**Standard-size digital servo for 1/10 scale cars**

**Who needs it**
- A maker of ready-to-run model cars fits one steering servo per car. It reviews the price with us every year.
- Drivers run on wet grass and through puddles, and hit kerbs.

**What it is**
- A position servo that turns a horn to the angle its receiver commands.
- A low-priced product: cost counts heavily, after torque and fit.

**Volume**
- 50,000 a year.

**Performance**
- Stall torque 0.61 N m at 6 V, a 6.2 kg pull at 10 mm radius; 0.2 N m lasting.
- 60° in 0.12 s at 6 V, unloaded.
- At least 80° of travel to each side of neutral, with firm end stops.
- Free play at the horn below 2°.

**Fit**
- Standard bay: opening 41 × 20.5 mm in a plate up to 3 mm thick. The servo is tilted in from above with its lead attached.
- Four mounting screws on 49 × 10 mm, in the usual 4.5 mm holes with 2.8 mm slots open to the ends.
- No more than 30 mm below the plate and 20 mm above it.
- Standard 25-tooth horn, 5.9 mm across, with a central self-tapping screw of 2.6 to 3 mm.
- Mass below 50 g.

**Supply and signal**
- 4.8 to 6.0 V from the receiver; standard position pulse, neutral at 1,520 µs.
- Lead at least 250 mm long, with the standard three-way plug at 2.54 mm pitch. It survives a 20 N tug.

**Environment and service**
- −10 to 50 °C, splashes, mud and rinsing.
- An owner can replace stripped gears with a screwdriver.

**Our shop**
- We make small drives and hobby electronics: toolroom, presses, turning, gear cutting, plastics moulding and circuit assembly. Suppliers cover castings, sintered parts, rubber, plating, springs and catalogue parts.

# The design

### What the steering asks

Stall torque of 0.61 N m on a 10 mm horn is a 61 N rod pull (0.61 / 0.010). It acts sideways on the shaft, halfway up the horn. The speed, 60° in 0.12 s, is 500°/s or 83 rpm. The bay sets the body at 40 × 20 mm, which leaves 0.5 mm at each end and 0.25 mm at each side.

### Finding 201:1 in a 20 mm width

The largest motor that stands between the walls is a 17 × 18 mm brushed can; the room is 17.2 mm at its tightest. It runs at 18,000 rpm on 6 V and gives 5.5 mN m at 2 A. Speed allows at most 18,000 / 83.3 = 216:1. I take 201:1 and let the board limit the current to 1.67 A:

- motor: 5.5 × 1.67 / 2 = 4.6 mN m
- output: 4.6 × 201 × 0.66 = 0.61 N m

The 66% efficiency is an estimate. On 4.8 V, with 0.18 ohm in lead, bridge and shunt, it comes to about 0.55 N m.

| Choice | Taken | Alternative | Why it loses |
|---|---|---|---|
| Motor | upright | lying along the case | needs a right-angle mesh, set by hand; with parallel axes the mouldings set every centre |
| Stages | four spur stages | three | the width and the tooth load hold the last stage to about 2.875:1, so the other two must give 8.4:1 each. At 9 mm centres their pinions have 0.96 mm pitch radius, on a shaft and a pin of 0.75 mm radius |
| Gears | acetal | nylon; metal | nylon swells into backlash and bores; metal takes harder blows but costs more |
| Output bearings | two ball bearings | plain bushes | at 100 N, friction 0.2 and 3 mm radius, one bush costs 0.06 N m, a tenth of the rating |
| Angle sensor | on the output's own axis | beside it, through gears | adds backlash to the feedback |

The stages are 10:50, 9:36, 8:28 and 8:23, with modules 0.3, 0.4, 0.5 and 0.7. The output wheel is 17.1 mm across and leaves a wall of about 1.3 mm at the sides, 1.1 mm at the end. First and third gear share one pin, and the second gear turns above the motor.

The last mesh carries 610 / 8.05 = 76 N. Root stress at stall is estimated at 76 MPa there and 79 MPa in the third stage, against about 90 MPa that acetal bears in bending at room temperature. Stress rises as the face narrows, so the 5.1 mm output face could not go below about 4.3 mm even then. From the second stage on, the teeth are 25° stubs with fully round roots.

That 76 N also bends the long pin, 5.2 mm up an 11.2 mm span: 212 N mm on 0.33 mm³ is 640 MPa, and the third stage's 34 N adds to it. The long pin is therefore a hardened dowel, and the short one is of the same kind.

### Holding the shaft against the rod

The lower bearing sits inside the output gear, on a hollow boss of the gear deck. The upper one sits in the top cover. It has to lie above the third gear, whose wheel leaves room only for a 6.6 mm hub beside it. The bearings are 8.6 mm apart, so the rod loads the upper one with 61 × 14.1 / 8.6 = 100 N. With the force of the last mesh, the worst case is about 110 N there and 115 N on the lower one. The shaft is moulded with the gear; at the spline it sees 610 N mm / 32 mm³ = 19 MPa in shear.

A lug on the gear meets two blocks in the cover at 95° to either side.

### Reading the angle without lost motion

The potentiometer hangs under the deck and its shaft passes up through the hollow boss. Two flats enter a slot in the output gear. The slot is 0.1 mm clear all round, which alone would leave about 4° of slack each way. Four short ribs, each pressing 0.04 mm on the flats, take it up.

### Keeping water out

The case has two seams, four screw holes, a shaft and a lead exit.

- **Seams:** a 1.05 mm high gasket in a 0.8 mm groove, squeezed by 24%.
- **Screws:** an O-ring under each head, squeezed by 21%.
- **Shaft:** a 5.8 × 1 O-ring in a 7.55 mm gland on a 5.98 mm shaft, squeezed by 21%.
- **Lead:** a rubber grommet, bonded to the cores and trapped in a notch.

### Board and lead

The board lies under the motor and is soldered straight to motor and potentiometer, so the only wires inside are the ends of the lead. It carries the controller and an H-bridge. The lead is nominally 300 mm of 26 AWG; both ways that is about 0.08 ohm, or 0.13 V at 1.67 A.

The lead leaves low, because the case must tilt into the bay. With a 3 mm plate just above the grommet, the diagonal to the far lower edge is about 41 mm, equal to the opening.

### Pieces and processes

At 50,000 a year, moulds pay for every shaped plastic and rubber piece.

| Piece | Material | Process | What it asks of the shape |
|---|---|---|---|
| Top, middle and bottom case | PA6-GF30 | injection moulding | 0.5° draft on the tall outer walls, no outside undercuts |
| Four gears | acetal | injection moulding | gates clear of the thrust faces; bore pins ground after first shots |
| Motor pinion | brass C360 | turning, hobbing | teeth open at both ends |
| Grommet, seam gaskets | nitrile rubber | compression moulding | gasket parted at half height, so flash stays off the sealing edges |
| Board | FR4 | etched, reflowed | all parts on top |
| Label | PET film | die cut | plain outline |

Motor, potentiometer, bearings, pins, screws, O-rings and plug are bought.

### Building and opening it

The potentiometer goes into the middle case from below, then the motor with its pinion and board. Grommet and pins follow. First gear, second gear, output gear with its bearing, and third gear drop in from above. The top cover brings the upper bearing and shaft seal. The bottom cover closes the stack, and four 1.7 × 28 screws pass from below through the bottom and middle pieces and bite into the top cover.

To change gears, the owner takes off the horn, removes those four screws and lifts the cover. The bearings' inner rings are slip fits, so the gears lift off by hand. The lower bearing is pressed into a blind seat in the output gear, so a spare output gear has to come with its bearing fitted. The lower seam comes loose too, so its gasket has to be reseated, and its sealing after that is still to be proved.

### Check against the brief

| Target | Verdict |
|---|---|
| 0.61 N m at 6 V | to be tested: reached by calculation with no margin, on an estimated 66%; if it falls short, the current limit must rise |
| 0.2 N m lasting | to be tested for heat and tooth fatigue; tooth stress is a third of that at stall |
| 60° in 0.12 s | to be tested: 0.112 s before friction |
| 80° each side, firm stops | met, 95°; at stall the lug bears 96 N on 1.9 × 2.4 mm, 21 MPa |
| Play below 2° | to be tested: backlash alone gives 0.65°; with pin clearance the estimate is 1.3°. Misplaced gear seats can add 0.7°, so they must be set first, see below |
| Opening, screws, horn | met: body 40 × 20 mm; 4.5 mm holes on 49 × 10 mm, 2.8 mm slots; 25 teeth, 5.9 mm across, 2.3 mm screw hole |
| Tilting in | to be tested: no clearance with a 3 mm plate, so the grommet's flange may have to give; if it binds, it must be made thinner |
| 30 mm below, 20 mm above the plate | met, 26.1 and 16.4 mm |
| Below 50 g | not shown: bought parts are 25 g, the rest of the estimated 45 g has to be weighed |
| 4.8 to 6 V, pulse signal | to be tested with the finished board |
| Lead 250 mm, standard plug | met, nominally 300 mm |
| 20 N tug | to be tested |
| −10 to 50 °C | missed at full stall in the heat, by calculation, see below |
| Water and mud | to be tested |
| Gears changed with a screwdriver | met for the four acetal gears, if the spare output gear comes with its bearing |
| Low cost | not costed: parts, moulds and assembly have to be added up before release |

Two weak spots remain. Teeth have little in hand above stall: about 0.7 N m at the horn reaches the acetal's limit, so a hard kerb strike can strip them. That stays open: the buyer has yet to say whether the steering has a servo saver; without one, the last three stages need metal gears. At 50 °C acetal loses about a quarter of its strength, which leaves some 68 MPa, less than stall asks. The moulded gears' faces must grow by up to a sixth.

The other is the mesh. It can close by 0.06 / (2 tan 25°) = 0.064 mm before it runs tight, and heat takes about 0.03 mm of that. Two gear seats at opposite ends of their 0.11 mm zones would take more than the rest, so the seats' core pins have to be set after first shots.

design.py (build123d, millimetres) builds the pieces and their assembly, and ends with product, the parts list, where each made piece names the folder of its shop programs. Its other words: bodies: what moves as one, the first standing still; joins: how the copies of a body hold; joints: a tree, each at 0 in the pose drawn; flexible: thin and springy; stops: copies that meet at the end of a range; couples: gears, screws, belts and cables; cables: drawn only; order: each copy with the way it comes from, and how far; show: about six seconds of the product at work; in_place: wound, tied or threaded where it sits; yearly: how many are made in a year; spec: the ratings, loads, sizes and flows of such a product; drives: what moves each axis; tools: tool points with their payload; tolerances: datums, sizes and fits that matter, by piece. Part 1 of 2:

FILE: design.py
"""Standard-size digital servo: brushed motor, four greased spur stages in acetal, two ball bearings, 0.61 N m at 6 V."""
import math

from build123d import *


# Case. Z_ sizes are heights above the underside; the output and the lead are at +x.
LENGTH, WIDTH, HEIGHT, CORNER_R = 40, 20, 38.3, 1.0
Z_LOW_SEAM, Z_SEAM, Z_LEDGE, Z_ROOF = 3.8, 23.4, 34.1, 37.1
DRAFT, EDGE_R, SEAM_BREAK = 0.5, 0.4, 0.15
LEAD_IN, FINE_LEAD_IN, INSIDE_R = 0.3, 0.15, 0.4
WALL, BOTTOM_WALL, FLOOR = 1.25, 1.8, 1.1
ROOF_FOOT = (-19.2, 19.4, 18.6)  # from x, to x, width
ROOF_TOP = (-16.4, 19.1, 17.4)
ROOF_INSET = (0.6, WALL, WALL)  # of its hollow: at the slope, the far end and the sides
BOSS_D, BOSS_EDGE_R, RIBS, RIB_W, RIB_H, RIB_REACH = 11, 0.5, 6, 1.0, 1.0, 8.1
INNER_RIB_T, INNER_RIB_H = 0.85, 1.6
LABEL_X, LABEL_L, LABEL_W, LABEL_T, LABEL_R = -6.4, 12, 16, 0.15, 0.7

# Tabs for the standard servo bay: four open holes on 49 x 10.
Z_TAB, TAB_T, TAB_SPAN, TAB_W, TAB_EDGE_R = 26.1, 2.2, 54.4, 18.6, 0.25
MOUNT_X, MOUNT_Y, MOUNT_D, MOUNT_SLOT = 49, 10, 4.5, 2.8
GUSSET_W, GUSSET_H, GUSSET_L = 1.2, 1.1, 6.7

# Case screws, sunk in notches under the corners. Seated with 0.05 N m over the forming torque (100 N), a head puts 15 MPa on its seat.
SCREW_X, SCREW_Y = 17.5, 7.5
SCREW_D, SCREW_L, SCREW_THREAD, HEAD_D, HEAD_H = 1.7, 28, 8, 4.4, 1.2
NOTCH_R, NOTCH_H = 2.3, 1.3
CLEAR_D, PILOT_D, PILOT_DEPTH, POST_R, TOP_POST_R = 1.9, 1.45, 10.2, 2.0, 1.75
Z_WAIST = 14  # the core pins of the long screw holes meet here
LIP_T, LIP_H, LIP_PLAY, LIP_GAP = 0.9, 1.0, 0.1, 8.4
REGISTER_PLAY = 0.03  # of the top cover on its lips: it carries the upper bearing and the pins' ends

# Seals: the seam gaskets (50 Shore A) are squeezed by 24%, the screws' O-rings and the turning shaft's greased ring (50 Shore A) by 21%.
GASKET_W, GASKET_H, GROOVE_LAND, GROOVE_H, GROOVE_OPEN = 0.8, 1.05, 0.37, 0.8, 0.8
GROOVE_W = WALL + LIP_PLAY - GROOVE_LAND
NUB_D, NUB_H, NUB_X, NUB_Y = GROOVE_W + 0.1, 0.5, 20, 9  # they keep a gasket in its groove
HEAD_RING_BORE, HEAD_CORD, HEAD_GLAND_D, HEAD_GLAND_H = 1.5, 0.7, 3.3, 0.55  # the ring clings to the shank
SHAFT_RING_BORE, SHAFT_CORD, GLAND_D, GLAND_H, GLAND_MOUTH_D, GLAND_RAMP, SHAFT_HOLE_D = 5.8, 1, 7.55, 1.2, 8.1, 0.4, 6.3
GLAND_BAND = (-0.05, 0.05)
SHAFT_RAMP_L, SHAFT_RAMP_D = 0.8, 5.4  # the spline's grooves run out on a ramp that leads the ring onto its track

# Tooth forms: pressure angle; in modules, the pinion's shift, the addendum and the flank's depth on pinion and wheel; the backlash, off the wheel.
HOBBED = (20, 0.4, 1, (1.75, 1.9), 0.045)
MOULDED = (25, 0.2, 0.92, (1.57, 1.6), 0.06)  # stub teeth, equally strong on pinion and wheel, contact ratio 1.2

# Gear train, 201:1. Each stage: module, teeth of the pinion, teeth of the wheel, face of the wheel, tooth form.
# Forces and peak root stresses are at stall, with one pair of teeth bearing; acetal bears about 90 MPa in bending.
STAGE_1 = (0.3, 10, 50, 1.0, HOBBED)  # 2.8 N, 36 MPa
STAGE_2 = (0.4, 9, 36, 1.2, MOULDED)  # 10 N, 73 MPa
STAGE_3 = (0.5, 8, 28, 3.0, MOULDED)  # 34 N, 79 MPa
STAGE_4 = (0.7, 8, 23, 5.1, MOULDED)  # 76 N, 76 MPa
OUT_X = 10.2
CENTRE_X = OUT_X - STAGE_4[0] * (STAGE_4[1] + STAGE_4[2]) / 2
MOTOR_X = CENTRE_X - STAGE_1[0] * (STAGE_1[1] + STAGE_1[2]) / 2
Z_DECK, DECK_T, GEAR_GAP, END_PLAY, TIP_PLAY, HOLE_SPARE = 22, 1.1, 0.2, 0.05, 0.15, 0.3
OUTPUT_END_PLAY = 0.1
Z_MOTOR = Z_DECK - DECK_T
Z_FIRST = Z_DECK + GEAR_GAP
Z_SECOND = Z_FIRST + STAGE_1[3] + GEAR_GAP
Z_THIRD = Z_OUTPUT = Z_SECOND + STAGE_2[3] + GEAR_GAP
FIRST_GEAR_H = Z_THIRD - END_PLAY - Z_FIRST
Z_THIRD_WHEEL = Z_OUTPUT + STAGE_4[3] + GEAR_GAP + OUTPUT_END_PLAY
Z_GEARS_TOP = Z_THIRD_WHEEL + STAGE_3[3]
PIN_D, LONG_PIN, SHORT_PIN, PIN_BOSS_D = 1.5, 15, 10, 3.6  # pushed into sockets of their own size
GEAR_BORE, GEAR_BORE_BAND = PIN_D + 0.04, (-0.02, 0.045)  # a greased running fit; the core pins are ground to size after first shots
AXIS_ZONE = 0.11  # position of the seats that set the gears' centres
HOOD_D, HOOD_BOSS_D, Z_HOOD_ROOM, Z_SHORT_PIN, Z_HOOD_TOP = 6.4, 4, 24.4, 25.2, 28.1
BELL_D, BELL_WALL, BELL_DRAFT, Z_BELL_TOP = 9.6, 1.2, 3, Z_THIRD_WHEEL - GEAR_GAP
WEB_HUB_D, WEB_RIM, WEB_DEPTH = 4.4, 2.2, 0.7
GATES, GATE_R, DIMPLE_D, DIMPLE_H = 3, 4.2, 1.6, 0.4  # pin gates in a ring, sunk clear of the thrust faces

# Output: 25-tooth servo spline, in two shielded MR106 ball bearings.
SPLINE_TEETH, SPLINE_D, SPLINE_ROOT_D, SPLINE_L, Z_TIP = 25, 5.9, 5.5, 4.2, 42.5
HORN_HOLE_D, HORN_HOLE_DEPTH = 2.3, 8
BEARING_D, BEARING_OD, BEARING_W, INNER_RING_D, OUTER_RING_D = 6, 10, 3, 7, 8.9
SEAT_D, JOURNAL_D = BEARING_OD - 0.02, BEARING_D - 0.02  # outer rings are pressed in lightly, inner rings slip on
SEAT_BAND, JOURNAL_BAND = (-0.06, 0.035), (-0.065, 0.015)  # they centre the output in its seal; the steel is ground to size after first shots
Z_UPPER_BEARING, HUB_D = Z_GEARS_TOP + GEAR_GAP, 6.6
Z_GLAND = Z_UPPER_BEARING + BEARING_W
Z_SHAFT_RING = Z_GLAND + GLAND_H - SHAFT_CORD / 2
TRAVEL = 95  # degrees to each side of neutral
LUG_W, LUG_H, LUG_REACH = 3.2, 2.7, 7.3
STOP_T, STOP_FROM, STOP_CORE_D, STOP_CORE_R = 3, 5.4, 1.2, 7.3

# Motor and potentiometer.
MOTOR_D, MOTOR_L, MOTOR_EDGE, NOSE_D, NOSE_H, TAIL_D, TAIL_H = 17, 18, 1.0, 4.4, 1.0, 4.6, 1.4
MOTOR_SHAFT_D, MOTOR_SCREW_D, MOTOR_SCREW_L, MOTOR_SCREW_Y, MOTOR_FACE_T, TAG_Y = 1.5, 1.6, 3, 5, 2.4, 5.3
MOTOR_HEAD_D, MOTOR_HEAD_H = 2.8, 0.8  # low heads, under the second gear's wheel
CAP_D, CAP_H = 15, 1.3  # the motor's brush cap
Z_PINION, PINION_L, PINION_BORE = Z_DECK + 0.1, 2, 1.45  # pressed over the shaft's knurl
BULKHEAD_T, Z_BULKHEAD = 1.2, 9
POT_D, POT_H, POT_SHAFT_D, POT_FLATS, Z_POT_TIP, POT_KEY_W = 12, 4.5, 3.2, 1.8, 30.8, 2
POT_POCKET_WALL, POT_PLAY, POT_HOLE_D, NOSE_BORE = 1.2, 0.02, POT_SHAFT_D + 0.5, NOSE_D + 0.04
POT_POCKET_H = POT_H - 0.1  # so that the screw's flange bears on the potentiometer
POT_LEG_Y, POT_LEG_PITCH, Z_POT_LEG = -5, 2.54, 1.6
POT_SCREW_R, POT_SCREW_ANGLE, POT_SCREW_L, POT_FLANGE_D = 7.6, 140, 4, 5.4
SLOT_PLAY, DRIVE_RIB_D, DRIVE_RIB_Y, DRIVE_RIB_L = 0.1, 0.6, 1.5, 1.5
DRIVE_RIB_CRUSH = 0.04  # each of the four ribs presses on a flat of the shaft, so that the feedback has no lost motion

# Board, lead and plug (JR servo plug: three sockets at 2.54).
BOARD_FROM, BOARD_TO, BOARD_W, BOARD_T = -15.2, 17.9, 14.9, 0.8
Z_BOARD = Z_MOTOR - MOTOR_L - BOARD_T
BOARD_NOTCH_R, TAIL_HOLE_D, TAG_HOLE_D, WIRE_HOLE_D, LEG_HOLE_D = NOTCH_R + FLOOR + 0.3, 5, 1.4, 0.8, 1.0
STAY_X, STAY_T, STAY_Y, TONGUE_Y, TONGUE_L = 12.2, 0.9, 6.1, 7.4, 1.2  # two ribs that hold the board down and in line
LEDGE_L, LEDGE_T, LEDGE_Y = 2, 0.9, 4.4
LEAD_PAD_X, PAD_PITCH = 14, 2.2
CORE_D, Z_LEAD = 1.2, 5.2  # so low that the case tilts into the standard bay, 41 x 20.5 and 3 thick
GROMMET_W, GROMMET_OVER, GROMMET_FLANGE, GROMMET_NOSE, GROMMET_SQUEEZE = 5.4, 1.1, 0.8, 3, 0.3
GROMMET_LAP, GROMMET_BORE, GROMMET_BACK = 0.6, CORE_D - 0.15, 1.2
PLUG_L, PLUG_W, PLUG_T, PLUG_PITCH, CONTACT_L, CONTACT_W = 14, 8, 2.6, 2.54, 11, 1.7
PLUG_AT, PLUG_TURN = (44.2, -37, PLUG_W / 2), -96
TIE_AT, TIE_W, TIE_H, TIE_BAND, TIE_T, TIE_TAIL = (44.2, -27, 0), 4.8, 8, 1.8, 0.25, 13

CORNERS = [(sx * SCREW_X, sy * SCREW_Y) for sx in (-1, 1) for sy in (-1, 1)]
MOTOR_SCREWS = [(MOTOR_X, side * MOTOR_SCREW_Y) for side in (-1, 1)]
POT_SCREW = (OUT_X + POT_SCREW_R * math.cos(math.radians(POT_SCREW_ANGLE)), POT_SCREW_R * math.sin(math.radians(POT_SCREW_ANGLE)))
MOTOR_TAGS = [(MOTOR_X, side * TAG_Y) for side in (-1, 1)]
LEAD_PADS = [(LEAD_PAD_X, k * PAD_PITCH) for k in (-1, 0, 1)]  # minus, plus, signal
POT_PADS = [(OUT_X + k * POT_LEG_PITCH, POT_LEG_Y) for k in (-1, 0, 1)]  # 3.3 V, wiper, minus
UP, DOWN = (Align.CENTER, Align.CENTER, Align.MIN), (Align.CENTER, Align.CENTER, Align.MAX)


def lean(height):
    """What a drafted face loses over that height."""
    return abs(height) * math.tan(math.radians(DRAFT))


GROMMET_X = LENGTH / 2 - lean(Z_SEAM - Z_LEAD)


def tip_radius(stage, wheel=True):
    module, pinion_teeth, wheel_teeth, _, (_, shift, addendum, *_) = stage
    return module * (wheel_teeth / 2 + addendum - shift if wheel else pinion_teeth / 2 + addendum + shift)


def polar(radius, angle):
    return radius * math.cos(angle), radius * math.sin(angle)


def peg(plane, spots, d, height, mode=Mode.ADD):
    """Drafted round bosses or holes, d across on the plane; a negative height points down."""
    with Locations(*[plane.from_local_coords(spot) for spot in spots]):
        Cone(d / 2, d / 2 - lean(height), abs(height), rotation=(180 * (height < 0), 0, 0), align=UP, mode=mode)


def lead_in(plane, spots, d, way, size=LEAD_IN):
    """Chamfers the mouths of holes that run up (way 1) or down (-1) from the plane."""
    with Locations(*[plane.from_local_coords(spot) for spot in spots]):
        Cone(d / 2 + size, d / 2 - size, 2 * size, rotation=(180 * (way < 0), 0, 0), align=UP, mode=Mode.SUBTRACT)


def side_view(base):
    """The upright plane through the case's long axis, with heights measured from base."""
    return Plane(base.origin, x_dir=(1, 0, 0), z_dir=(0, -1, 0))


def corner_blocks(radius):
    """The four corners of the case, each rounded about its screw."""
    with BuildSketch() as blocks:
        with GridLocations(2 * SCREW_X + WIDTH / 2, 2 * SCREW_Y + WIDTH / 2, 2, 2):
            RectangleRounded(WIDTH / 2 + 2 * radius, WIDTH / 2 + 2 * radius, radius)
    return blocks.sketch


def room_outline(plane, wall, post_r):
    """The inside of the walls, less the corner posts, with round inside corners."""
    with BuildSketch(plane) as outline:
        Rectangle(LENGTH - 2 * wall, WIDTH - 2 * wall)
        add(corner_blocks(post_r), mode=Mode.SUBTRACT)
        fillet([v for v in outline.vertices() if abs(v.X) > LENGTH / 2 - wall - 0.01 or abs(v.Y) > WIDTH / 2 - wall - 0.01], 1.5 * INSIDE_R)
    return outline.sketch


def drafted_room(plane, wall, post_r, height):
    """That outline drawn up from the plane with draft, and rounded at its far end."""
    with BuildPart() as room:
        loft([room_outline(plane.offset(z), wall + lean(z), post_r + lean(z)) for z in (0, height)], ruled=True)
        fillet(room.edges().group_by(Axis.Z)[-1], INSIDE_R)
    return room.part


def seal_track(outward=0.0):
    """The area inside the seam gasket's centre line, which rounds each screw on its outer side."""
    with BuildSketch() as track:
        inset = GROOVE_LAND + GROOVE_W / 2 - outward
        RectangleRounded(LENGTH - 2 * inset, WIDTH - 2 * inset, WIDTH / 2 - SCREW_Y - inset)
    return track.sketch


def seal_groove(plane):
    """At the corners it opens into the screw holes, which lie inside the gasket."""
    with BuildSketch() as island:
        add(seal_track(-GROOVE_W / 2))
        add(corner_blocks(GROOVE_OPEN), mode=Mode.SUBTRACT)
    with BuildSketch(plane) as groove:
        add(seal_track(GROOVE_W / 2))
        add(island.sketch, mode=Mode.SUBTRACT)
    extrude(groove.sketch, amount=-GROOVE_H, mode=Mode.SUBTRACT)


def teeth(stage, wheel, plane=Plane.XY, turned=False):
    """Involute outline with a tooth (turned: a gap) toward +x. Each root is one round that runs into both flanks."""
    module, count = stage[0], stage[1 + wheel]
    pressure_angle, pinion_shift, _, depths, backlash = stage[4]
    shift, alpha = -pinion_shift if wheel else pinion_shift, math.radians(pressure_angle)
    pitch_r, tip_r, step = module * count / 2, tip_radius(stage, wheel), 2 * math.pi / count
    base_r = pitch_r * math.cos(alpha)
    foot_r = tip_r - depths[wheel] * module
    thickness = module * (math.pi / 2 + 2 * shift * math.tan(alpha)) - backlash * wheel

    def roll(radius):
        return math.acos(min(1, base_r / radius))  # inside the base circle the flank is radial

    def half(radius):
        return thickness / (2 * pitch_r) + math.tan(alpha) - alpha - math.tan(roll(radius)) + roll(radius)

    gap = step / 2 - half(foot_r)
    slope = gap + roll(foot_r)
    root_r = foot_r * (math.cos(gap) - math.sin(gap) * (1 - math.sin(slope)) / math.cos(slope))
    # A wheel's flank is one arc, a pinion's two
    flank = [foot_r + (tip_r - foot_r) * part for part in ((0, 0.45, 1) if wheel else (0, 0.1, 0.3, 0.6, 1))]
    with BuildSketch(plane) as outline:
        with BuildLine():
            for k in range(count):
                at = (k + turned / 2) * step
                rising, falling = ([polar(r, at + side * half(r)) for r in flank] for side in (-1, 1))
                points = [*rising, polar(tip_r, at), *falling[::-1], polar(root_r, at + step / 2), polar(foot_r, at + step - half(foot_r))]
                for start in range(0, len(points) - 1, 2):
                    ThreePointArc(*points[start:start + 3])
        make_face()
    return outline.sketch


def roof_outline(plane, sizes, inset=(0, 0, 0)):
    start, end, width = sizes[0] + inset[0], sizes[1] - inset[1], sizes[2] - 2 * inset[2]
    with BuildSketch(plane) as outline:
        with Locations(((start + end) / 2, 0)):
            Rectangle(end - start, width)
    return outline.sketch


def gear_room(base):
    """The hollow of the top cover, less its corner posts."""
    z_step, z_ceiling = Z_LEDGE - WALL, Z_ROOF - WALL
    with BuildPart() as room:
        add(drafted_room(base.offset(Z_SEAM), WALL + LIP_PLAY - REGISTER_PLAY, TOP_POST_R, z_step - Z_SEAM))
        with BuildPart() as vault:
            loft([roof_outline(base.offset(z_step - INSIDE_R), ROOF_FOOT, ROOF_INSET), roof_outline(base.offset(z_ceiling), ROOF_TOP, ROOF_INSET)])
            fillet(vault.edges().group_by(Axis.Z)[-1], INSIDE_R)
            with BuildSketch(base.offset(z_ceiling)):
                add(corner_blocks(POST_R))
            extrude(amount=Z_TAB - z_ceiling, taper=DRAFT, mode=Mode.SUBTRACT)
        with Locations(base.from_local_coords((OUT_X, 0, Z_SEAM))):
            Cylinder(tip_radius(STAGE_4) + TIP_PLAY, Z_THIRD_WHEEL + HOLE_SPARE - Z_SEAM, align=UP)
    return room.part


def make_top_cover():
    base = Plane.XY.offset(-Z_SEAM)
    ceiling, roof, gland = base.offset(Z_ROOF - WALL), base.offset(Z_ROOF), base.offset(Z_GLAND)
    with BuildPart() as cover:
        # Walls, ledge and bevelled roof
        with BuildSketch():
            RectangleRounded(LENGTH, WIDTH, CORNER_R)
        extrude(amount=Z_TAB - Z_SEAM)
        chamfer(cover.edges().group_by(Axis.Z)[0], SEAM_BREAK)
        extrude(cover.faces().sort_by(Axis.Z)[-1], amount=Z_LEDGE - Z_TAB, taper=DRAFT)
        fillet(cover.edges().group_by(Axis.Z)[-1], EDGE_R)
        with BuildPart() as bevel:
            loft([roof_outline(base.offset(Z_LEDGE), ROOF_FOOT), roof_outline(roof, ROOF_TOP)])
            fillet(bevel.edges() - bevel.edges().group_by(Axis.Z)[0], EDGE_R)

        # Tabs with open holes, and a gusset on each
        with BuildPart() as tabs:
            with BuildSketch(base.offset(Z_TAB)):
                RectangleRounded(TAB_SPAN, TAB_W, CORNER_R)
                with GridLocations(MOUNT_X, MOUNT_Y, 2, 2):
                    Circle(MOUNT_D / 2, mode=Mode.SUBTRACT)
                with GridLocations(TAB_SPAN, MOUNT_Y, 2, 2):
                    Rectangle(TAB_SPAN - MOUNT_X, MOUNT_SLOT, mode=Mode.SUBTRACT)
            extrude(amount=TAB_T, taper=DRAFT)
            fillet(tabs.edges().group_by(Axis.Z)[-1], TAB_EDGE_R)
        root, z_top = LENGTH / 2 - lean(Z_LEDGE - Z_TAB), Z_TAB + TAB_T
        with BuildSketch(side_view(base)):
            Polygon((-root - GUSSET_L, z_top), (root + GUSSET_L, z_top), (root, z_top + GUSSET_H), (-root, z_top + GUSSET_H), align=None)
        extrude(amount=GUSSET_W / 2, both=True)

        # Ribbed boss and the label's recess
        peg(roof, [(OUT_X, 0)], BOSS_D, HEIGHT - Z_ROOF)
        fillet(cover.edges().group_by(Axis.Z)[-1], BOSS_EDGE_R)
        with BuildPart(mode=Mode.PRIVATE) as rib:
            with BuildSketch(Plane.XZ):
                Polygon((BOSS_D / 2 - EDGE_R, 0), (RIB_REACH, 0), (BOSS_D / 2 - EDGE_R, RIB_H), align=None)
            extrude(amount=RIB_W / 2, both=True)
        with Locations(roof.from_local_coords((OUT_X, 0))), PolarLocations(0, RIBS):
            add(rib.part)
        with BuildSketch(roof), Locations((LABEL_X, 0)):
            RectangleRounded(LABEL_L + 0.2, LABEL_W + 0.2, LABEL_R + 0.1)
        extrude(amount=-LABEL_T, mode=Mode.SUBTRACT)

        # Gear room, with the bearing's housing, two pin bosses and their ribs
        add(gear_room(base), mode=Mode.SUBTRACT)
        pins, z_bosses = [(CENTRE_X, 0), (MOTOR_X, 0)], Z_GEARS_TOP + 2 * END_PLAY
        peg(ceiling, [(OUT_X, 0)], BEARING_OD + 2 * WALL, Z_UPPER_BEARING - Z_ROOF + WALL)
        peg(ceiling, pins, PIN_BOSS_D, z_bosses - Z_ROOF + WALL)
        with BuildSketch(ceiling):
            with Locations(*pins, (OUT_X, 0)):
                Rectangle(INNER_RIB_T, ROOF_TOP[2] - WALL)
            with Locations(((MOTOR_X + OUT_X) / 2, 0)):
                Rectangle(OUT_X - MOTOR_X, INNER_RIB_T)
        extrude(amount=-INNER_RIB_H)

        # Two cored blocks between housing and wall stop the output gear's lug
        with BuildSketch(ceiling), Locations((OUT_X, 0)):
            for side in (-1, 1):
                with Locations(Rotation(0, 0, side * TRAVEL)), Locations((0, side * (LUG_W + STOP_T) / 2)):
                    with Locations((STOP_FROM, 0)):
                        Rectangle(WIDTH / 2 - STOP_FROM, STOP_T, align=(Align.MIN, Align.CENTER))
                    with Locations((STOP_CORE_R, 0)):
                        Circle(STOP_CORE_D / 2, mode=Mode.SUBTRACT)
            Rectangle(LENGTH, WIDTH - 2 * (WALL - LIP_PLAY), mode=Mode.INTERSECT)
        extrude(amount=Z_THIRD_WHEEL - Z_ROOF + WALL)

        # Bearing seat with its shoulder, seal gland with its ramp, pin sockets and the screws' pilot holes
        with Locations(base.from_local_coords((OUT_X, 0, Z_UPPER_BEARING))):
            Cylinder(SEAT_D / 2, BEARING_W, align=UP, mode=Mode.SUBTRACT)
        with Locations(gland.from_local_coords((OUT_X, 0))):
            Cone(GLAND_MOUTH_D / 2, GLAND_D / 2, GLAND_RAMP, align=UP, mode=Mode.SUBTRACT)
        peg(gland.offset(GLAND_RAMP), [(OUT_X, 0)], GLAND_D, GLAND_H - GLAND_RAMP, Mode.SUBTRACT)
        peg(gland, [(OUT_X, 0)], SHAFT_HOLE_D, HEIGHT - Z_GLAND, Mode.SUBTRACT)
        lead_in(base.offset(Z_UPPER_BEARING), [(OUT_X, 0)], BEARING_OD, 1)
        for spot, z_end in zip(pins, (Z_MOTOR + LONG_PIN, Z_SHORT_PIN + SHORT_PIN)):
            with Locations(base.from_local_coords((*spot, z_bosses))):
                Cylinder(PIN_D / 2, z_end + HOLE_SPARE - z_bosses, align=UP, mode=Mode.SUBTRACT)
        lead_in(base.offset(z_bosses), pins, PIN_D, 1)
        peg(Plane.XY, CORNERS, PILOT_D + lean(PILOT_DEPTH) / 2, PILOT_DEPTH, Mode.SUBTRACT)
        lead_in(Plane.XY, CORNERS, PILOT_D, 1, FINE_LEAD_IN)
    return cover.part


def first_gear_room(base, play, z_top):
    """What the first gear's wheel sweeps on its way down onto the deck."""
    with BuildPart() as room:
        height = z_top - Z_DECK
        peg(base.offset(z_top), [(CENTRE_X, 0)], 2 * (tip_radius(STAGE_1) + play + lean(height)), -height)
    return room.part


def grommet_outline(plane, grow=0.0):
    """The lead's notch: flat on the lower seam, round at the top, wider below so that the grommet wedges in."""
    half, top = GROMMET_W / 2 + grow, Z_LEAD + GROMMET_OVER + grow - Z_LOW_SEAM
    with BuildSketch(plane) as outline:
        Polygon((-half - 0.2, 0), (half + 0.2, 0), (half, top), (-half, top), align=None)
        fillet(outline.vertices().group_by(Axis.Y)[-1], 1 + grow)
    return outline.sketch


def board_stays(base):
    """A rib down each side wall ends on the board, and its tongue passes through a notch in the board's edge."""
    face, y_wall = base.offset(Z_BOARD + BOARD_T), WIDTH / 2 - WALL + LIP_PLAY
    y_end = TONGUE_Y + TONGUE_L / 2
    with BuildPart() as stays:
        for z_from, z_to, y_to in ((Z_BOARD + BOARD_T, Z_LOW_SEAM, y_end), (Z_LOW_SEAM, Z_MOTOR, y_wall)):
            grow = lean(z_from - Z_BOARD - BOARD_T)
            with BuildSketch(base.offset(z_from)), Locations((STAY_X, 0)), GridLocations(0, STAY_Y + y_to, 1, 2):
                Rectangle(STAY_T + 2 * grow, y_to - STAY_Y + 2 * grow)
            extrude(amount=z_to - z_from, taper=-DRAFT)
        with BuildSketch(face), Locations((STAY_X, 0)), GridLocations(0, 2 * TONGUE_Y, 1, 2):
            SlotOverall(TONGUE_L, STAY_T, rotation=90)
        extrude(amount=FLOOR + GEAR_GAP - Z_BOARD - BOARD_T)
        chamfer(stays.edges().group_by(Axis.Z)[0], LEAD_IN)
    return stays.part


def make_middle_case():
    base = Plane.XY.offset(-Z_LOW_SEAM)
    seam, deck, under = base.offset(Z_SEAM), base.offset(Z_DECK), base.offset(Z_MOTOR)
    lip_in, z_boss_top = WALL + LIP_PLAY, Z_OUTPUT + BEARING_W
    with BuildPart() as case:
        # Walls, drafted from the upper seam down, open below and closed by the gear deck
        with BuildSketch(seam):
            RectangleRounded(LENGTH, WIDTH, CORNER_R)
        extrude(amount=Z_LOW_SEAM - Z_SEAM, taper=DRAFT)
        add(drafted_room(Plane.XY, WALL, POST_R, Z_MOTOR - Z_LOW_SEAM), mode=Mode.SUBTRACT)

        # Rim: gasket groove and four lips that locate the top cover
        seal_groove(seam)
        with BuildSketch(seam):
            Rectangle(LENGTH - 2 * lip_in, WIDTH - 2 * lip_in)
            with GridLocations(2 * SCREW_X, 2 * SCREW_Y, 2, 2):
                Rectangle(2 * (POST_R + INSIDE_R), 2 * (POST_R + INSIDE_R), mode=Mode.SUBTRACT)
        extrude(amount=LIP_H)
        chamfer(case.edges().group_by(Axis.Z)[-1], LEAD_IN)
        with BuildSketch(deck):
            Rectangle(LENGTH - 2 * (lip_in + LIP_T), WIDTH - 2 * (lip_in + LIP_T))
            add(corner_blocks(POST_R), mode=Mode.SUBTRACT)
        extrude(amount=Z_SEAM + LIP_H - Z_DECK, mode=Mode.SUBTRACT)

        # On the deck: the hood over the pinion, and the ribbed boss for the lower bearing
        peg(deck, [(MOTOR_X, 0)], HOOD_D, Z_SHORT_PIN + HOLE_SPARE - Z_DECK)
        peg(deck, [(OUT_X, 0)], INNER_RING_D + 2 * lean(Z_OUTPUT - Z_DECK), Z_OUTPUT - Z_DECK)
        with BuildSketch(deck), Locations((OUT_X, 0)):
            Rectangle(RIB_W, WIDTH - 2 * WALL - LIP_T)
        extrude(amount=Z_SEAM - Z_DECK)
        add(first_gear_room(base, TIP_PLAY, Z_OUTPUT), mode=Mode.SUBTRACT)
        peg(deck, [(MOTOR_X, 0)], HOOD_BOSS_D, Z_HOOD_TOP - Z_DECK)
        add(first_gear_room(base, LIP_PLAY, Z_HOOD_TOP), mode=Mode.SUBTRACT)
        with BuildPart() as journal:
            with Locations(base.from_local_coords((OUT_X, 0, Z_OUTPUT))):
                Cylinder(JOURNAL_D / 2, BEARING_W, align=UP)
            chamfer(journal.edges().group_by(Axis.Z)[-1], LEAD_IN)
        peg(deck, [(CENTRE_X, 0)], PIN_BOSS_D, GEAR_GAP - END_PLAY)

        # Under the deck: bulkhead, the board's stays, the potentiometer's pocket and its screw boss
        x_wall = MOTOR_X + MOTOR_D / 2 + LIP_PLAY
        with BuildSketch(under), Locations((x_wall + BULKHEAD_T / 2, 0)):
            Rectangle(BULKHEAD_T, WIDTH - WALL)
        extrude(amount=Z_BULKHEAD - Z_MOTOR, taper=DRAFT)
        with BuildSketch(side_view(base)):
            cove = MOTOR_EDGE - 0.1 + BULKHEAD_T / 2  # closes the long pin's socket from below
            Polygon(*[(x_wall + BULKHEAD_T / 2 + x, Z_MOTOR + z) for x, z in ((-cove, 0), (0, -cove), (cove, 0))], align=None)
        extrude(amount=PIN_BOSS_D / 2, both=True)
        add(board_stays(base))
        peg(under, [(OUT_X, 0)], POT_D + 2 * POT_POCKET_WALL, -POT_POCKET_H)
        peg(under, [POT_SCREW], 2 * POST_R, -POT_POCKET_H)
        pocket, pocket_d = base.offset(Z_MOTOR - POT_POCKET_H), POT_D + 2 * (POT_PLAY + lean(POT_POCKET_H))
        peg(pocket, [(OUT_X, 0)], pocket_d, POT_POCKET_H, Mode.SUBTRACT)
        lead_in(pocket, [(OUT_X, 0)], pocket_d, 1)
        with BuildSketch(pocket), Locations((OUT_X + POT_D / 2, 0)):
            Rectangle(3, POT_KEY_W + 2 * LIP_PLAY)
        extrude(amount=POT_POCKET_H, taper=DRAFT, mode=Mode.SUBTRACT)

        # Holes: shaft, motor nose, pins, screws and the lead's notch
        peg(under, [(OUT_X, 0)], POT_HOLE_D, z_boss_top - Z_MOTOR, Mode.SUBTRACT)
        peg(under, [(MOTOR_X, 0)], NOSE_BORE, Z_HOOD_ROOM - Z_MOTOR, Mode.SUBTRACT)
        lead_in(under, [(MOTOR_X, 0)], NOSE_BORE, 1)
        lead_in(under, [(OUT_X, 0)], POT_HOLE_D, 1)
        peg(deck, MOTOR_SCREWS, MOTOR_SCREW_D + 0.25, -DECK_T, Mode.SUBTRACT)
        for x, z_floor, z_mouth in ((CENTRE_X, Z_MOTOR, Z_FIRST - END_PLAY), (MOTOR_X, Z_SHORT_PIN, Z_HOOD_TOP)):
            with Locations(base.from_local_coords((x, 0, z_floor))):
                Cylinder(PIN_D / 2, z_mouth - z_floor, align=UP, mode=Mode.SUBTRACT)
            lead_in(base.offset(z_mouth), [(x, 0)], PIN_D, -1, FINE_LEAD_IN)
        with Locations(pocket.from_local_coords(POT_SCREW)):
            Cylinder(PILOT_D / 2, POT_SCREW_L + 0.6, align=UP, mode=Mode.SUBTRACT)
        lead_in(pocket, [POT_SCREW], PILOT_D, 1, FINE_LEAD_IN)
        for plane, height in ((Plane.XY, Z_WAIST - Z_LOW_SEAM), (seam, Z_WAIST - Z_SEAM)):
            peg(plane, CORNERS, CLEAR_D + 2 * lean(height), height, Mode.SUBTRACT)
        extrude(grommet_outline(Plane.YZ.offset(LENGTH / 2)), amount=-2 * WALL, mode=Mode.SUBTRACT)
    return case.part


def make_bottom_cover():
    """Alike at both ends, so that it fits either way round."""
    rim, floor = Plane.XY.offset(Z_LOW_SEAM), Plane.XY.offset(FLOOR)
    with BuildPart() as cover:
        with BuildSketch(rim):
            RectangleRounded(LENGTH, WIDTH, CORNER_R)
        extrude(amount=-Z_LOW_SEAM, taper=DRAFT)
        fillet(cover.edges().group_by(Axis.Z)[0], EDGE_R)
        with BuildSketch():
            add(corner_blocks(NOTCH_R))
        extrude(amount=NOTCH_H, mode=Mode.SUBTRACT)

        # The tray steps over the notches; two ledges carry the board's free end
        with BuildPart(mode=Mode.SUBTRACT) as tray:
            extrude(room_outline(floor, BOTTOM_WALL, NOTCH_R + FLOOR), amount=NOTCH_H)
            fillet(tray.edges().group_by(Axis.Z)[0], INSIDE_R)
            extrude(room_outline(floor.offset(NOTCH_H), BOTTOM_WALL, POST_R), amount=Z_LOW_SEAM - NOTCH_H - FLOOR)
        with BuildSketch(floor), GridLocations(LENGTH - 2 * BOTTOM_WALL - LEDGE_L + LEDGE_T, LEDGE_Y, 2, 2):
            SlotOverall(LEDGE_L + LEDGE_T, LEDGE_T)
        extrude(amount=Z_BOARD - FLOOR)
        seal_groove(rim)

        # Six lips, with gaps for the motor and the board's stays, locate it between the middle case's walls and posts
        x_post, y_lip = SCREW_X - POST_R - 2 * LIP_PLAY, WIDTH / 2 - WALL - LIP_PLAY - LIP_T / 2
        x_near, x_far = abs(MOTOR_X) - LIP_GAP / 2, abs(MOTOR_X) + LIP_GAP / 2
        with BuildSketch(floor):
            for start, end in ((-x_post, -x_far), (-x_near, x_near), (x_far, x_post)):
                with Locations(((start + end) / 2, -y_lip), ((start + end) / 2, y_lip)):
                    RectangleRounded(end - start, LIP_T, INSIDE_R)
        extrude(amount=Z_LOW_SEAM + LIP_H - FLOOR)
        chamfer(cover.edges().group_by(Axis.Z)[-1], LEAD_IN)

        # Screw holes, each with a gland for its O-ring
        peg(rim, CORNERS, CLEAR_D + 0.04, NOTCH_H - Z_LOW_SEAM, Mode.SUBTRACT)
        peg(Plane.XY.offset(NOTCH_H), CORNERS, HEAD_GLAND_D, HEAD_GLAND_H, Mode.SUBTRACT)
    return cover.part


def circles(part, z):
    """Its full circles at that height."""
    return [edge for edge in part.edges().filter_by_position(Axis.Z, z - 0.01, z + 0.01) if edge.is_closed]


def gear_bore(z_from, z_to):
    with Locations((0, 0, z_from)):
        Cylinder(GEAR_BORE / 2, z_to - z_from, align=UP, mode=Mode.SUBTRACT)
    lead_in(Plane.XY.offset(z_from), [(0, 0)], GEAR_BORE, 1, FINE_LEAD_IN)


def gate_spots(radius):
    """A ring of pin gates, the first toward -x."""
    return [polar(radius, math.pi + k * 2 * math.pi / GATES) for k in range(GATES)]


def gate_dimples():
    """In the underside: what is left of a gate stays below the face."""
    with Locations(*gate_spots(GATE_R)):
        Cone(DIMPLE_D / 2, DIMPLE_D / 2 - DIMPLE_H, DIMPLE_H, align=UP, mode=Mode.SUBTRACT)


def make_pinion():
    with BuildPart() as pinion:
        extrude(teeth(STAGE_1, wheel=False), amount=PINION_L)
        Cylinder(PINION_BORE / 2, PINION_L, align=UP, mode=Mode.SUBTRACT)
        lead_in(Plane.XY, [(0, 0)], PINION_BORE, 1, 0.1)
    return pinion.part


def make_first_gear():
    with BuildPart() as gear:
        extrude(teeth(STAGE_1, wheel=True, turned=True), amount=STAGE_1[3])
        extrude(teeth(STAGE_2, wheel=False), amount=FIRST_GEAR_H)
        gate_dimples()
        gear_bore(0, FIRST_GEAR_H)
    return gear.part


def make_second_gear():
    base = Plane.XY.offset(-Z_SECOND)
    z_hub, z_inside = Z_HOOD_TOP + END_PLAY, Z_BELL_TOP - BELL_WALL
    with BuildPart() as gear:
        extrude(teeth(STAGE_2, wheel=True), amount=STAGE_2[3])
        # A bell over the deck's hood joins wheel and pinion
        peg(Plane.XY, [(0, 0)], BELL_D, Z_BELL_TOP - Z_SECOND)
        fillet(gear.edges().group_by(Axis.Z)[-1], BELL_WALL)
        fillet(circles(gear, STAGE_2[3]), INSIDE_R)
        with BuildSketch():
            Circle(BELL_D / 2 - BELL_WALL)
        extrude(amount=z_inside - Z_SECOND, taper=BELL_DRAFT, mode=Mode.SUBTRACT)
        peg(base.offset(z_inside), [(0, 0)], PIN_BOSS_D, z_hub - z_inside)
        fillet(circles(gear, z_inside - Z_SECOND), INSIDE_R)
        extrude(teeth(STAGE_3, wheel=False, plane=base.offset(Z_BELL_TOP)), amount=Z_GEARS_TOP - Z_BELL_TOP)
        gate_dimples()
        gear_bore(z_hub - Z_SECOND, Z_GEARS_TOP - Z_SECOND)
    return gear.part


def make_third_gear():
    base = Plane.XY.offset(-Z_THIRD)
    with BuildPart() as gear:
        extrude(teeth(STAGE_4, wheel=False), amount=Z_THIRD_WHEEL - Z_THIRD)
        extrude(teeth(STAGE_3, wheel=True, plane=base.offset(Z_THIRD_WHEEL), turned=True), amount=STAGE_3[3])
        # The web is cored out between hub and rim
        with BuildSketch(base.offset(Z_GEARS_TOP)):
            Circle(tip_radius(STAGE_3) - WEB_RIM)
            Circle(WEB_HUB_D / 2, mode=Mode.SUBTRACT)
        extrude(amount=-WEB_DEPTH, mode=Mode.SUBTRACT)
        fillet(circles(gear, Z_GEARS_TOP - WEB_DEPTH - Z_THIRD), INSIDE_R)
        gear_bore(0, Z_GEARS_TOP - Z_THIRD)
    return gear.part


def pot_flats(plane, grow=0.0):
    with BuildSketch(plane) as section:
        Circle((POT_SHAFT_D + grow) / 2)
        Rectangle(POT_FLATS + grow, 2 * POT_SHAFT_D, mode=Mode.INTERSECT)
    return section.sketch


def spline_outline(plane, inset=0.0):
    """Round crests and roots in turn."""
    quarter, pitch_r = math.pi / 2 / SPLINE_TEETH, (SPLINE_D + SPLINE_ROOT_D) / 4
    with BuildSketch(plane) as outline:
        with BuildLine():
            for k in range(2 * SPLINE_TEETH):
                radii = (pitch_r, (SPLINE_ROOT_D if k % 2 else SPLINE_D) / 2, pitch_r)
                ThreePointArc(*[polar(r - inset, (2 * k + side) * quarter) for side, r in zip((-1, 0, 1), radii)])
        make_face()
    return outline.sketch


def make_output_gear():
    base = Plane.XY.offset(-Z_OUTPUT)
    face, z_spline, z_hub = Plane.XY.offset(STAGE_4[3]), Z_TIP - SPLINE_L - SHAFT_RAMP_L, Z_UPPER_BEARING - OUTPUT_END_PLAY
    track_l = z_spline - z_hub - BEARING_W
    with BuildPart() as gear:
        # Wheel, hub, stop lug, the upper bearing's journal, and the seal's track with its ramp
        extrude(teeth(STAGE_4, wheel=True), amount=STAGE_4[3])
        peg(face, [(0, 0)], HUB_D + 0.05, z_hub - Z_OUTPUT - STAGE_4[3])
        fillet(circles(gear, STAGE_4[3]), INSIDE_R)
        with BuildSketch(face):
            Rectangle(LUG_REACH, LUG_W, align=(Align.MIN, Align.CENTER))
        extrude(amount=LUG_H)
        with Locations(base.offset(z_hub)):
            Cylinder(JOURNAL_D / 2, BEARING_W, align=UP)
        peg(base.offset(z_hub + BEARING_W), [(0, 0)], JOURNAL_D, track_l)
        with Locations(base.offset(z_spline)):
            Cone(JOURNAL_D / 2 - lean(track_l), SHAFT_RAMP_D / 2, SHAFT_RAMP_L, align=UP)

        # 25-tooth servo spline with its lead-in, and the hole for the horn's screw
        with BuildPart() as spline:
            loft([spline_outline(base.offset(z_spline)), spline_outline(base.offset(Z_TIP), lean(Z_TIP - z_spline))])
            with Locations(base.offset(Z_TIP)):
                Cone(SPLINE_D / 2 - EDGE_R + Z_TIP - z_spline, SPLINE_D / 2 - EDGE_R, Z_TIP - z_spline, align=DOWN, mode=Mode.INTERSECT)
        peg(base.offset(Z_TIP), [(0, 0)], HORN_HOLE_D + lean(HORN_HOLE_DEPTH), -HORN_HOLE_DEPTH, Mode.SUBTRACT)
        lead_in(base.offset(Z_TIP), [(0, 0)], HORN_HOLE_D, -1)

        # Underside: the lower bearing's seat and a relief over its inner ring
        Cylinder(SEAT_D / 2, BEARING_W, align=UP, mode=Mode.SUBTRACT)
        lead_in(Plane.XY, [(0, 0)], BEARING_OD, 1)
        peg(Plane.XY.offset(BEARING_W), [(0, 0)], OUTER_RING_D - 0.3, GEAR_GAP, Mode.SUBTRACT)

        # The potentiometer's shaft slides in a slot that is clear all round, and is gripped by four short crush ribs
        slot, slot_end = Plane.XY.offset(BEARING_W + GEAR_GAP), base.offset(Z_POT_TIP + HOLE_SPARE)
        extrude(pot_flats(slot, 2 * SLOT_PLAY), amount=slot_end.origin.Z - slot.origin.Z, mode=Mode.SUBTRACT)
        loft([pot_flats(slot, 2 * (SLOT_PLAY + LEAD_IN)), pot_flats(slot.offset(LEAD_IN), 2 * SLOT_PLAY)], mode=Mode.SUBTRACT)
        with Locations(slot_end.offset(-DRIVE_RIB_L)), GridLocations(POT_FLATS + DRIVE_RIB_D - 2 * DRIVE_RIB_CRUSH, DRIVE_RIB_Y, 2, 2):
            Cylinder(DRIVE_RIB_D / 2, DRIVE_RIB_L, align=UP)
            Cone(DRIVE_RIB_D / 4, DRIVE_RIB_D / 2, DRIVE_RIB_D, align=DOWN)
    return gear.part


def make_grommet():
    """Origin on the lower seam, in the case's outer face."""
    z_lead, inner = Z_LEAD - Z_LOW_SEAM, GROMMET_X - (LENGTH / 2 - WALL - LIP_PLAY)
    with BuildPart() as grommet:
        extrude(grommet_outline(Plane.YZ, GROMMET_SQUEEZE), amount=-inner)
        # The lead's pull bears on the stout inner flange; the outer one is low, to clear the edge of the bay
        extrude(grommet_outline(Plane.YZ.offset(-inner), 2 * GROMMET_LAP), amount=-GROMMET_BACK)
        extrude(grommet_outline(Plane.YZ, GROMMET_LAP), amount=GROMMET_FLANGE)
        for x, wall in ((GROMMET_FLANGE, z_lead - CORE_D / 2), (GROMMET_NOSE, 0.7)):
            with BuildSketch(Plane.YZ.offset(x)), Locations((0, z_lead)):
                RectangleRounded(3 * CORE_D + 2 * wall, CORE_D + 2 * wall, wall)
        loft()
        # The slot is narrower than the three cores and is bonded to them, and the notch squeezes it further
        with BuildSketch(Plane.YZ), Locations((0, z_lead)):
            Rectangle(2 * CORE_D, CORE_D / 2)
            with GridLocations(CORE_D, 0, 3, 1):
                Circle(GROMMET_BORE / 2)
        extrude(amount=GROMMET_NOSE, both=True, mode=Mode.SUBTRACT)
    return grommet.part


def make_seam_gasket():
    """A frame of oval cord, at its free height, with eight nubs that grip the groove's walls."""
    path = seal_track().wire().moved(Pos(0, 0, GASKET_H / 2))
    with BuildPart() as gasket:
        with BuildSketch(Plane(path @ 0, x_dir=(0, 0, 1), z_dir=path % 0)):
            Ellipse(GASKET_H / 2, GASKET_W / 2)
        sweep(path=path)
        span = path.bounding_box().size
        with Locations((0, 0, GASKET_H / 2)):
            for pitches in ((NUB_X, span.Y), (span.X, NUB_Y)):
                with GridLocations(*pitches, 2, 2):
                    Cylinder(NUB_D / 2, NUB_H)
    return gasket.part


def board_outline():
    with BuildSketch() as outline:
        with Locations(((BOARD_FROM + BOARD_TO) / 2, 0)):
            Rectangle(BOARD_TO - BOARD_FROM, BOARD_W)
        add(corner_blocks(BOARD_NOTCH_R), mode=Mode.SUBTRACT)
        with Locations((STAY_X, 0)), GridLocations(0, 2 * TONGUE_Y, 1, 2):
            SlotOverall(TONGUE_L + 2 * LIP_PLAY, STAY_T + 2 * LIP_PLAY, rotation=90, mode=Mode.SUBTRACT)
        with Locations((MOTOR_X, 0)):
            Circle(TAIL_HOLE_D / 2, mode=Mode.SUBTRACT)
    return outline.sketch


def make_board():
    with BuildPart() as board:
        extrude(board_outline(), amount=BOARD_T)
        for spots, d in ((MOTOR_TAGS, TAG_HOLE_D), (LEAD_PADS, WIRE_HOLE_D), (POT_PADS, LEG_HOLE_D)):
            with Locations(*spots):
                Cylinder(d / 2, BOARD_T, align=UP, mode=Mode.SUBTRACT)
    return board.part


def make_label():
    with BuildPart() as label:
        with BuildSketch():
            RectangleRounded(LABEL_L, LABEL_W, LABEL_R)
        extrude(amount=LABEL_T)
    return label.part


# Bought parts

def make_motor():
    """The can with its magnets, end cap and two solder tags; origin in the front face."""
    with BuildPart() as can:
        Cylinder(MOTOR_D / 2, MOTOR_L - CAP_H, align=DOWN)
        chamfer(can.edges().group_by(Axis.Z)[-1], MOTOR_EDGE)
        Cylinder(CAP_D / 2, MOTOR_L, align=DOWN)
        Cylinder(NOSE_D / 2, NOSE_H, align=UP)
        with Locations((0, 0, -MOTOR_L)):
            Cylinder(TAIL_D / 2, TAIL_H, align=DOWN)
            with GridLocations(0, 2 * TAG_Y, 1, 2):
                Box(TAG_HOLE_D - 0.2, 0.3, TAIL_H, align=DOWN)
        with Locations((0, 0, -MOTOR_FACE_T)):
            Cylinder(MOTOR_D / 2 - 2.6, MOTOR_L - 2 * MOTOR_FACE_T, align=DOWN, mode=Mode.SUBTRACT)
        with Locations((0, 0, -MOTOR_L - 0.6)):
            Cylinder(MOTOR_SHAFT_D / 2 + 0.02, 2 * MOTOR_L, align=UP, mode=Mode.SUBTRACT)
        with GridLocations(0, 2 * MOTOR_SCREW_Y, 1, 2):
            Cylinder(MOTOR_SCREW_D / 2, MOTOR_FACE_T, align=DOWN, mode=Mode.SUBTRACT)
    return can.part


def make_motor_rotor():
    """Shaft, three-pole armature and commutator."""
    with BuildPart() as rotor:
        with BuildSketch(Plane.XY.offset(-MOTOR_FACE_T - 1)):
            Circle(MOTOR_D / 2 - 2.9)
            with PolarLocations(MOTOR_D / 2 - 3.4, 3):
                Rectangle(3, 1.2, mode=Mode.SUBTRACT)
        extrude(amount=-9)
        with Locations((0, 0, -MOTOR_FACE_T - 0.1)):
            Cylinder(1.7, MOTOR_L - 2 * MOTOR_FACE_T - 0.2, align=DOWN)
        with Locations((0, 0, -MOTOR_L - 0.5)):
            Cylinder(MOTOR_SHAFT_D / 2, MOTOR_L + 0.5 + Z_PINION + PINION_L - Z_MOTOR, align=UP)
        chamfer(rotor.edges().group_by(Axis.Z)[-1], 0.15)
    return rotor.part


def make_potentiometer():
    """Body with its clocking lug and three long legs, which reach through the board; origin in the front face."""
    with BuildPart() as pot:
        Cylinder(POT_D / 2, POT_H, align=DOWN)
        chamfer(pot.edges().group_by(Axis.Z)[-1], LEAD_IN)
        with Locations((POT_D / 2, 0, -1)):
            Box(2, POT_KEY_W, POT_H - 1, align=DOWN)
        with Locations((0, POT_LEG_Y, -POT_H)), GridLocations(POT_LEG_PITCH, 0, 3, 1):
            Box(0.6, 0.4, Z_MOTOR - POT_H - Z_POT_LEG, align=DOWN)
        chamfer(pot.edges().group_by(Axis.Z)[0], FINE_LEAD_IN)
        Cylinder(POT_SHAFT_D / 2 + 0.03, POT_H - 1, align=DOWN, mode=Mode.SUBTRACT)
        with Locations((0, 0, -1.5)):
            Cylinder(4.2, 1.4, align=DOWN, mode=Mode.SUBTRACT)
    return pot.part


def make_potentiometer_shaft():
    """Shaft with two flats, and the wiper's carrier."""
    z_flats = Z_OUTPUT + BEARING_W - 0.5 - Z_MOTOR
    with BuildPart() as shaft:
        with Locations((0, 0, 1.1 - POT_H)):
            Cylinder(POT_SHAFT_D / 2, z_flats + POT_H - 1.1, align=UP)
        with Locations((0, 0, -1.6)):
            Cylinder(4, 1.2, align=DOWN)
        extrude(pot_flats(Plane.XY.offset(z_flats)), amount=Z_POT_TIP - Z_MOTOR - z_flats)
        chamfer(shaft.edges().group_by(Axis.Z)[-1], 0.2)
    return shaft.part


def make_bearing_inner_ring():
    with BuildPart() as ring:
        Cylinder(INNER_RING_D / 2, BEARING_W, align=UP)
        Cylinder(BEARING_D / 2, BEARING_W, align=UP, mode=Mode.SUBTRACT)
        chamfer(ring.edges().filter_by(GeomType.CIRCLE).group_by(SortBy.RADIUS)[0], 0.1)
    return ring.part


def make_bearing_outer_ring():
    """With the room that balls and cage take, between two shields that lie just below the faces."""
    with BuildPart() as ring:
        Cylinder(BEARING_OD / 2, BEARING_W, align=UP)
        chamfer(ring.edges().filter_by(GeomType.CIRCLE), 0.1)
        Cylinder(INNER_RING_D / 2 + 0.02, BEARING_W, align=UP, mode=Mode.SUBTRACT)
        with Locations((0, 0, 0), (0, 0, BEARING_W)):
            Cylinder(OUTER_RING_D / 2, 0.2, mode=Mode.SUBTRACT)
    return ring.part


def dowel(length):
    with BuildPart() as pin:
        Cylinder(PIN_D / 2, length, align=UP)
        chamfer(pin.edges().filter_by(GeomType.CIRCLE), 0.15)
    return pin.part

def make_long_pin():
    return dowel(LONG_PIN)


def make_short_pin():
    return dowel(SHORT_PIN)


def pan_screw(d, length, head_d, head_h, flange_d=0):
    """Cross-recessed pan head on z = 0, shank toward -z."""
    with BuildPart() as screw:
        Cylinder(head_d / 2, head_h, align=UP)
        fillet(screw.edges().group_by(Axis.Z)[-1], 0.4 * head_h)
        if flange_d:
            Cylinder(flange_d / 2, 0.4, align=UP)
        Cylinder(d / 2, length, align=DOWN)
        chamfer(screw.edges().group_by(Axis.Z)[0], d / 8)
        with BuildSketch(Plane.XY.offset(head_h)):
            Rectangle(d, d / 4)
            Rectangle(d / 4, d)
        extrude(amount=-0.7 * head_h, mode=Mode.SUBTRACT)
    return screw.part


def make_case_screw():
    return pan_screw(SCREW_D, SCREW_L, HEAD_D, HEAD_H)


def make_motor_screw():
    return pan_screw(MOTOR_SCREW_D, MOTOR_SCREW_L, MOTOR_HEAD_D, MOTOR_HEAD_H)


def make_potentiometer_screw():
    return pan_screw(SCREW_D, POT_SCREW_L, 3.2, HEAD_H, POT_FLANGE_D)


def o_ring(bore, cord):
    with BuildPart() as ring:
        Torus((bore + cord) / 2, cord / 2)
    return ring.part


def make_shaft_ring():
    return o_ring(SHAFT_RING_BORE, SHAFT_CORD)


def make_screw_ring():
    return o_ring(HEAD_RING_BORE, HEAD_CORD)


def make_plug():
    """On edge, along +x from its rear face; the latch windows face -y."""
    with BuildPart() as plug:
        Box(PLUG_L, PLUG_T, PLUG_W, align=(Align.MIN, Align.CENTER, Align.CENTER))
        chamfer(plug.edges().filter_by(Axis.X).group_by(Axis.Y)[-1], 0.5)
        with Locations(*[(0, 0, k * PLUG_PITCH) for k in (-1, 0, 1)]):
            for length, side in ((PLUG_L - 1, CONTACT_W), (PLUG_L, 1)):
                Box(length, side, side, align=(Align.MIN, Align.CENTER, Align.CENTER), mode=Mode.SUBTRACT)
            with Locations((0.6 * PLUG_L, -PLUG_T / 2, 0)):
                Box(2.2, PLUG_T, 1.4, mode=Mode.SUBTRACT)
    return plug.part


def make_plug_contact():
    """Crimp socket for a 0.64 square pin."""
    with BuildPart() as contact:
        Box(CONTACT_L, CONTACT_W, CONTACT_W, align=(Align.MIN, Align.CENTER, Align.CENTER))
        with BuildSketch(Plane.YZ):
            Circle(CORE_D / 2 + 0.05)
        extrude(amount=3, mode=Mode.SUBTRACT)
        with BuildSketch(Plane.YZ.offset(CONTACT_L)):
            Rectangle(0.7, 0.7)
        extrude(amount=-6, mode=Mode.SUBTRACT)
    return contact.part


def make_twist_tie():
    """Two turns round the hank, the twist, and the loose end."""
    with BuildPart() as tie:
        for side in (-1, 1):
            with BuildSketch(Plane.XZ.offset(side * 0.1)), Locations((0, TIE_H / 2)):
                RectangleRounded(TIE_W, TIE_H, 1.1)
                RectangleRounded(TIE_W - 2 * TIE_T, TIE_H - 2 * TIE_T, 1.1 - TIE_T, mode=Mode.SUBTRACT)
            extrude(amount=side * TIE_BAND)
        with Locations((0, 0, TIE_H - TIE_T / 2)):
            Box(1.4, 2.4, 0.8, align=UP)
        with BuildSketch(Plane.XY.offset(TIE_H + TIE_T)):
            Rectangle(1.2, TIE_TAIL, rotation=15, align=(Align.CENTER, Align.MIN))
        extrude(amount=TIE_T)
    return tie.part


PLUG_PLACE = Location(PLUG_AT, (0, 0, PLUG_TURN))
CONTACT_PLACES = [PLUG_PLACE * Location((PLUG_L - 1 - CONTACT_L, 0, k * PLUG_PITCH)) for k in (-1, 0, 1)]

# The lead, nominally 300 long, from the grommet to the plug, hanked in five passes through the tie: x, y, z, roll (0 flat, 90 on edge).
LEAD_PATH = [
    (LENGTH / 2 - WALL - GROMMET_BACK, 0, Z_LEAD, 0), (GROMMET_X + GROMMET_NOSE, 0, Z_LEAD, 0),
    (29.5, -1, 5, 30), (34.5, -2, 4.6, 55), (39, -4.5, 5.6, 85), (41.3, -10, 5.7, 90), (41.8, -18.5, 5.7, 90),
    (42.9, -27, 5.7, 90), (41.4, -40, 5.7, 90), (39.8, -50.5, 5.7, 90), (40.4, -56, 5.7, 90), (43.8, -59.5, 5.7, 90),
    (47, -56, 5.6, 90), (47, -49, 5.5, 90), (46.2, -41, 5.5, 90), (45.5, -27, 5.7, 90), (44.8, -18, 5.5, 90),
    (46, -10.5, 4.2, 90), (43.4, -5.8, 2.2, 90), (40.2, -9.5, 1.9, 90), (41.2, -17.5, 1.9, 90), (42.9, -27, 2.1, 90),
    (41.5, -35, 1.9, 90), (37.2, -42, 1.9, 90), (32.6, -48.5, 1.9, 90), (32.2, -53.2, 1.9, 90), (35.5, -56.4, 1.9, 90),
    (40.5, -56.7, 1.9, 90), (44.6, -54, 1.9, 90), (46.4, -49, 1.9, 90), (46.2, -40, 1.9, 90), (45.5, -27, 2.1, 90),
    (46.5, -20, 1.9, 90), (46.9, -14.5, 1.9, 90), (44.3, -11.3, 1.9, 90), (42.1, -14, 1.9, 90), (43.3, -21, 2.6, 90), (44.2, -27, 4, 90)]


def lead_core(k, finish):
    """One core (k = -1, 0, 1) of the flat lead, from the board to the plug; the webs between the cores are left out."""
    centres = [Vector(p[:3]) for p in LEAD_PATH] + [Vector(PLUG_AT)]
    ways = [Vector(1, 0, 0)] * 2 + [((b - a).normalized() + (c - b).normalized()).normalized() for a, b, c in zip(centres[1:], centres[2:], centres[3:])]
    points = [((*LEAD_PADS[k + 1], Z_BOARD + BOARD_T), (0, 0, 1))]
    for (*_, roll), centre, way in zip(LEAD_PATH, centres, ways):
        across = Vector(-way.Y, way.X, 0).normalized() * math.cos(math.radians(roll)) + Vector(0, 0, math.sin(math.radians(roll)))
        points.append((centre + across * k * CORE_D, way))
    contact = Plane(CONTACT_PLACES[k + 1])
    points += [(contact.from_local_coords((x, 0, 0)), contact.x_dir) for x in (-3, 2)]
    return {"d": CORE_D, "finish": finish, "through": [["case", list(at), list(way)] for at, way in points]}


if __name__ == "__main__":
    inner_ring, outer_ring, gasket = make_bearing_inner_ring(), make_bearing_outer_ring(), make_seam_gasket()
    case_screw, screw_ring, motor_screw, contact = make_case_screw(), make_screw_ring(), make_motor_screw(), make_plug_contact()
    assembly = Compound(children=[
        Location((0, 0, Z_LOW_SEAM)) * make_middle_case(),  # Middle case-1
        Location((0, 0, Z_SEAM)) * make_top_cover(),  # Top cover-1
        Location((0, 0, 0)) * make_bottom_cover(),  # Bottom cover-1
        Location((LABEL_X, 0, Z_ROOF - LABEL_T)) * make_label(),  # Label-1
        Location((MOTOR_X, 0, Z_MOTOR)) * make_motor(),  # Motor-1
        Location((MOTOR_X, 0, Z_MOTOR)) * make_motor_rotor(),  # Motor rotor-1
        *[Location((x, y, Z_DECK)) * motor_screw for x, y in MOTOR_SCREWS],  # Motor screw
        Location((MOTOR_X, 0, Z_PINION)) * make_pinion(),  # Pinion-1
        Location((CENTRE_X, 0, Z_MOTOR)) * make_long_pin(),  # Long pin-1
        Location((MOTOR_X, 0, Z_SHORT_PIN)) * make_short_pin(),  # Short pin-1
        Location((CENTRE_X, 0, Z_FIRST)) * make_first_gear(),  # First gear-1
        Location((MOTOR_X, 0, Z_SECOND)) * make_second_gear(),  # Second gear-1
        Location((CENTRE_X, 0, Z_THIRD)) * make_third_gear(),  # Third gear-1
        Location((OUT_X, 0, Z_OUTPUT)) * make_output_gear(),  # Output gear-1
        *[Location((OUT_X, 0, z)) * inner_ring for z in (Z_OUTPUT, Z_UPPER_BEARING)],  # Bearing inner ring
        *[Location((OUT_X, 0, z)) * outer_ring for z in (Z_OUTPUT, Z_UPPER_BEARING)],  # Bearing outer ring
        Location((OUT_X, 0, Z_MOTOR)) * make_potentiometer(),  # Potentiometer-1
        Location((OUT_X, 0, Z_MOTOR)) * make_potentiometer_shaft(),  # Potentiometer shaft-1
        Location((*POT_SCREW, Z_MOTOR - POT_H), (180, 0, 0)) * make_potentiometer_screw(),  # Potentiometer screw-1
        Location((0, 0, Z_BOARD)) * make_board(),  # Board-1
        Location((GROMMET_X, 0, Z_LOW_SEAM)) * make_grommet(),  # Grommet-1
        Location((OUT_X, 0, Z_SHAFT_RING)) * make_shaft_ring(),  # Shaft ring-1
        *[Location((0, 0, z - GROOVE_H)) * gasket for z in (Z_LOW_SEAM, Z_SEAM)],  # Seam gasket
        *[Location((x, y, NOTCH_H + HEAD_GLAND_H - HEAD_CORD / 2)) * screw_ring for x, y in CORNERS],  # Screw ring
        *[Location((x, y, NOTCH_H), (180, 0, 0)) * case_screw for x, y in CORNERS],  # Case screw
        PLUG_PLACE * make_plug(),  # Plug-1
        *[place * contact for place in CONTACT_PLACES],  # Plug contact
        Location(TIE_AT) * make_twist_tie(),  # Twist tie-1
    ])

ORANGE, WHITE = "#f0340c plastic", "#f1eee6 plastic"
MOTOR = "brushed DC motor 17 x 18, 6 V, 18000 rpm, stall 5.5 mN m at 2 A, knurled shaft 1.5"
POT = "rotary potentiometer 5k, 12 mm, 220 degrees, long legs"
BEARING = "shielded ball bearing MR106ZZ 6x10x3"
PLUG = "JR servo plug, 3 way, 2.54 pitch, 3 A"
ABOVE, BELOW = [0, 0, 1], [0, 0, -1]


def numbered(name, count):
    return [f"{name}-{k + 1}" for k in range(count)]


def spindle(name, x, z):
    return {"name": name, "type": "hinge", "on": "case", "moves": name, "at": [x, 0, z], "axis": ABOVE}


def fit(x, d, z, band=None):
    """A round face by its x, diameter and height, with the band on its size."""
    return {"at": [x - d / 2, 0, z], **({"size": list(band)} if band else {})}


def gear_seats(z_origin, *seats):
    """Each seat by its x, diameter and height; a bearing's also by its band."""
    return [{**fit(x, d, z - z_origin, *band), "position": AXIS_ZONE} for x, d, z, *band in seats]


def forming_thread(length, reach):
    return [{"male": True, "d": SCREW_D, "pitch": -0.6, "from": [0, 0, length - reach], "to": [0, 0, -reach]}]
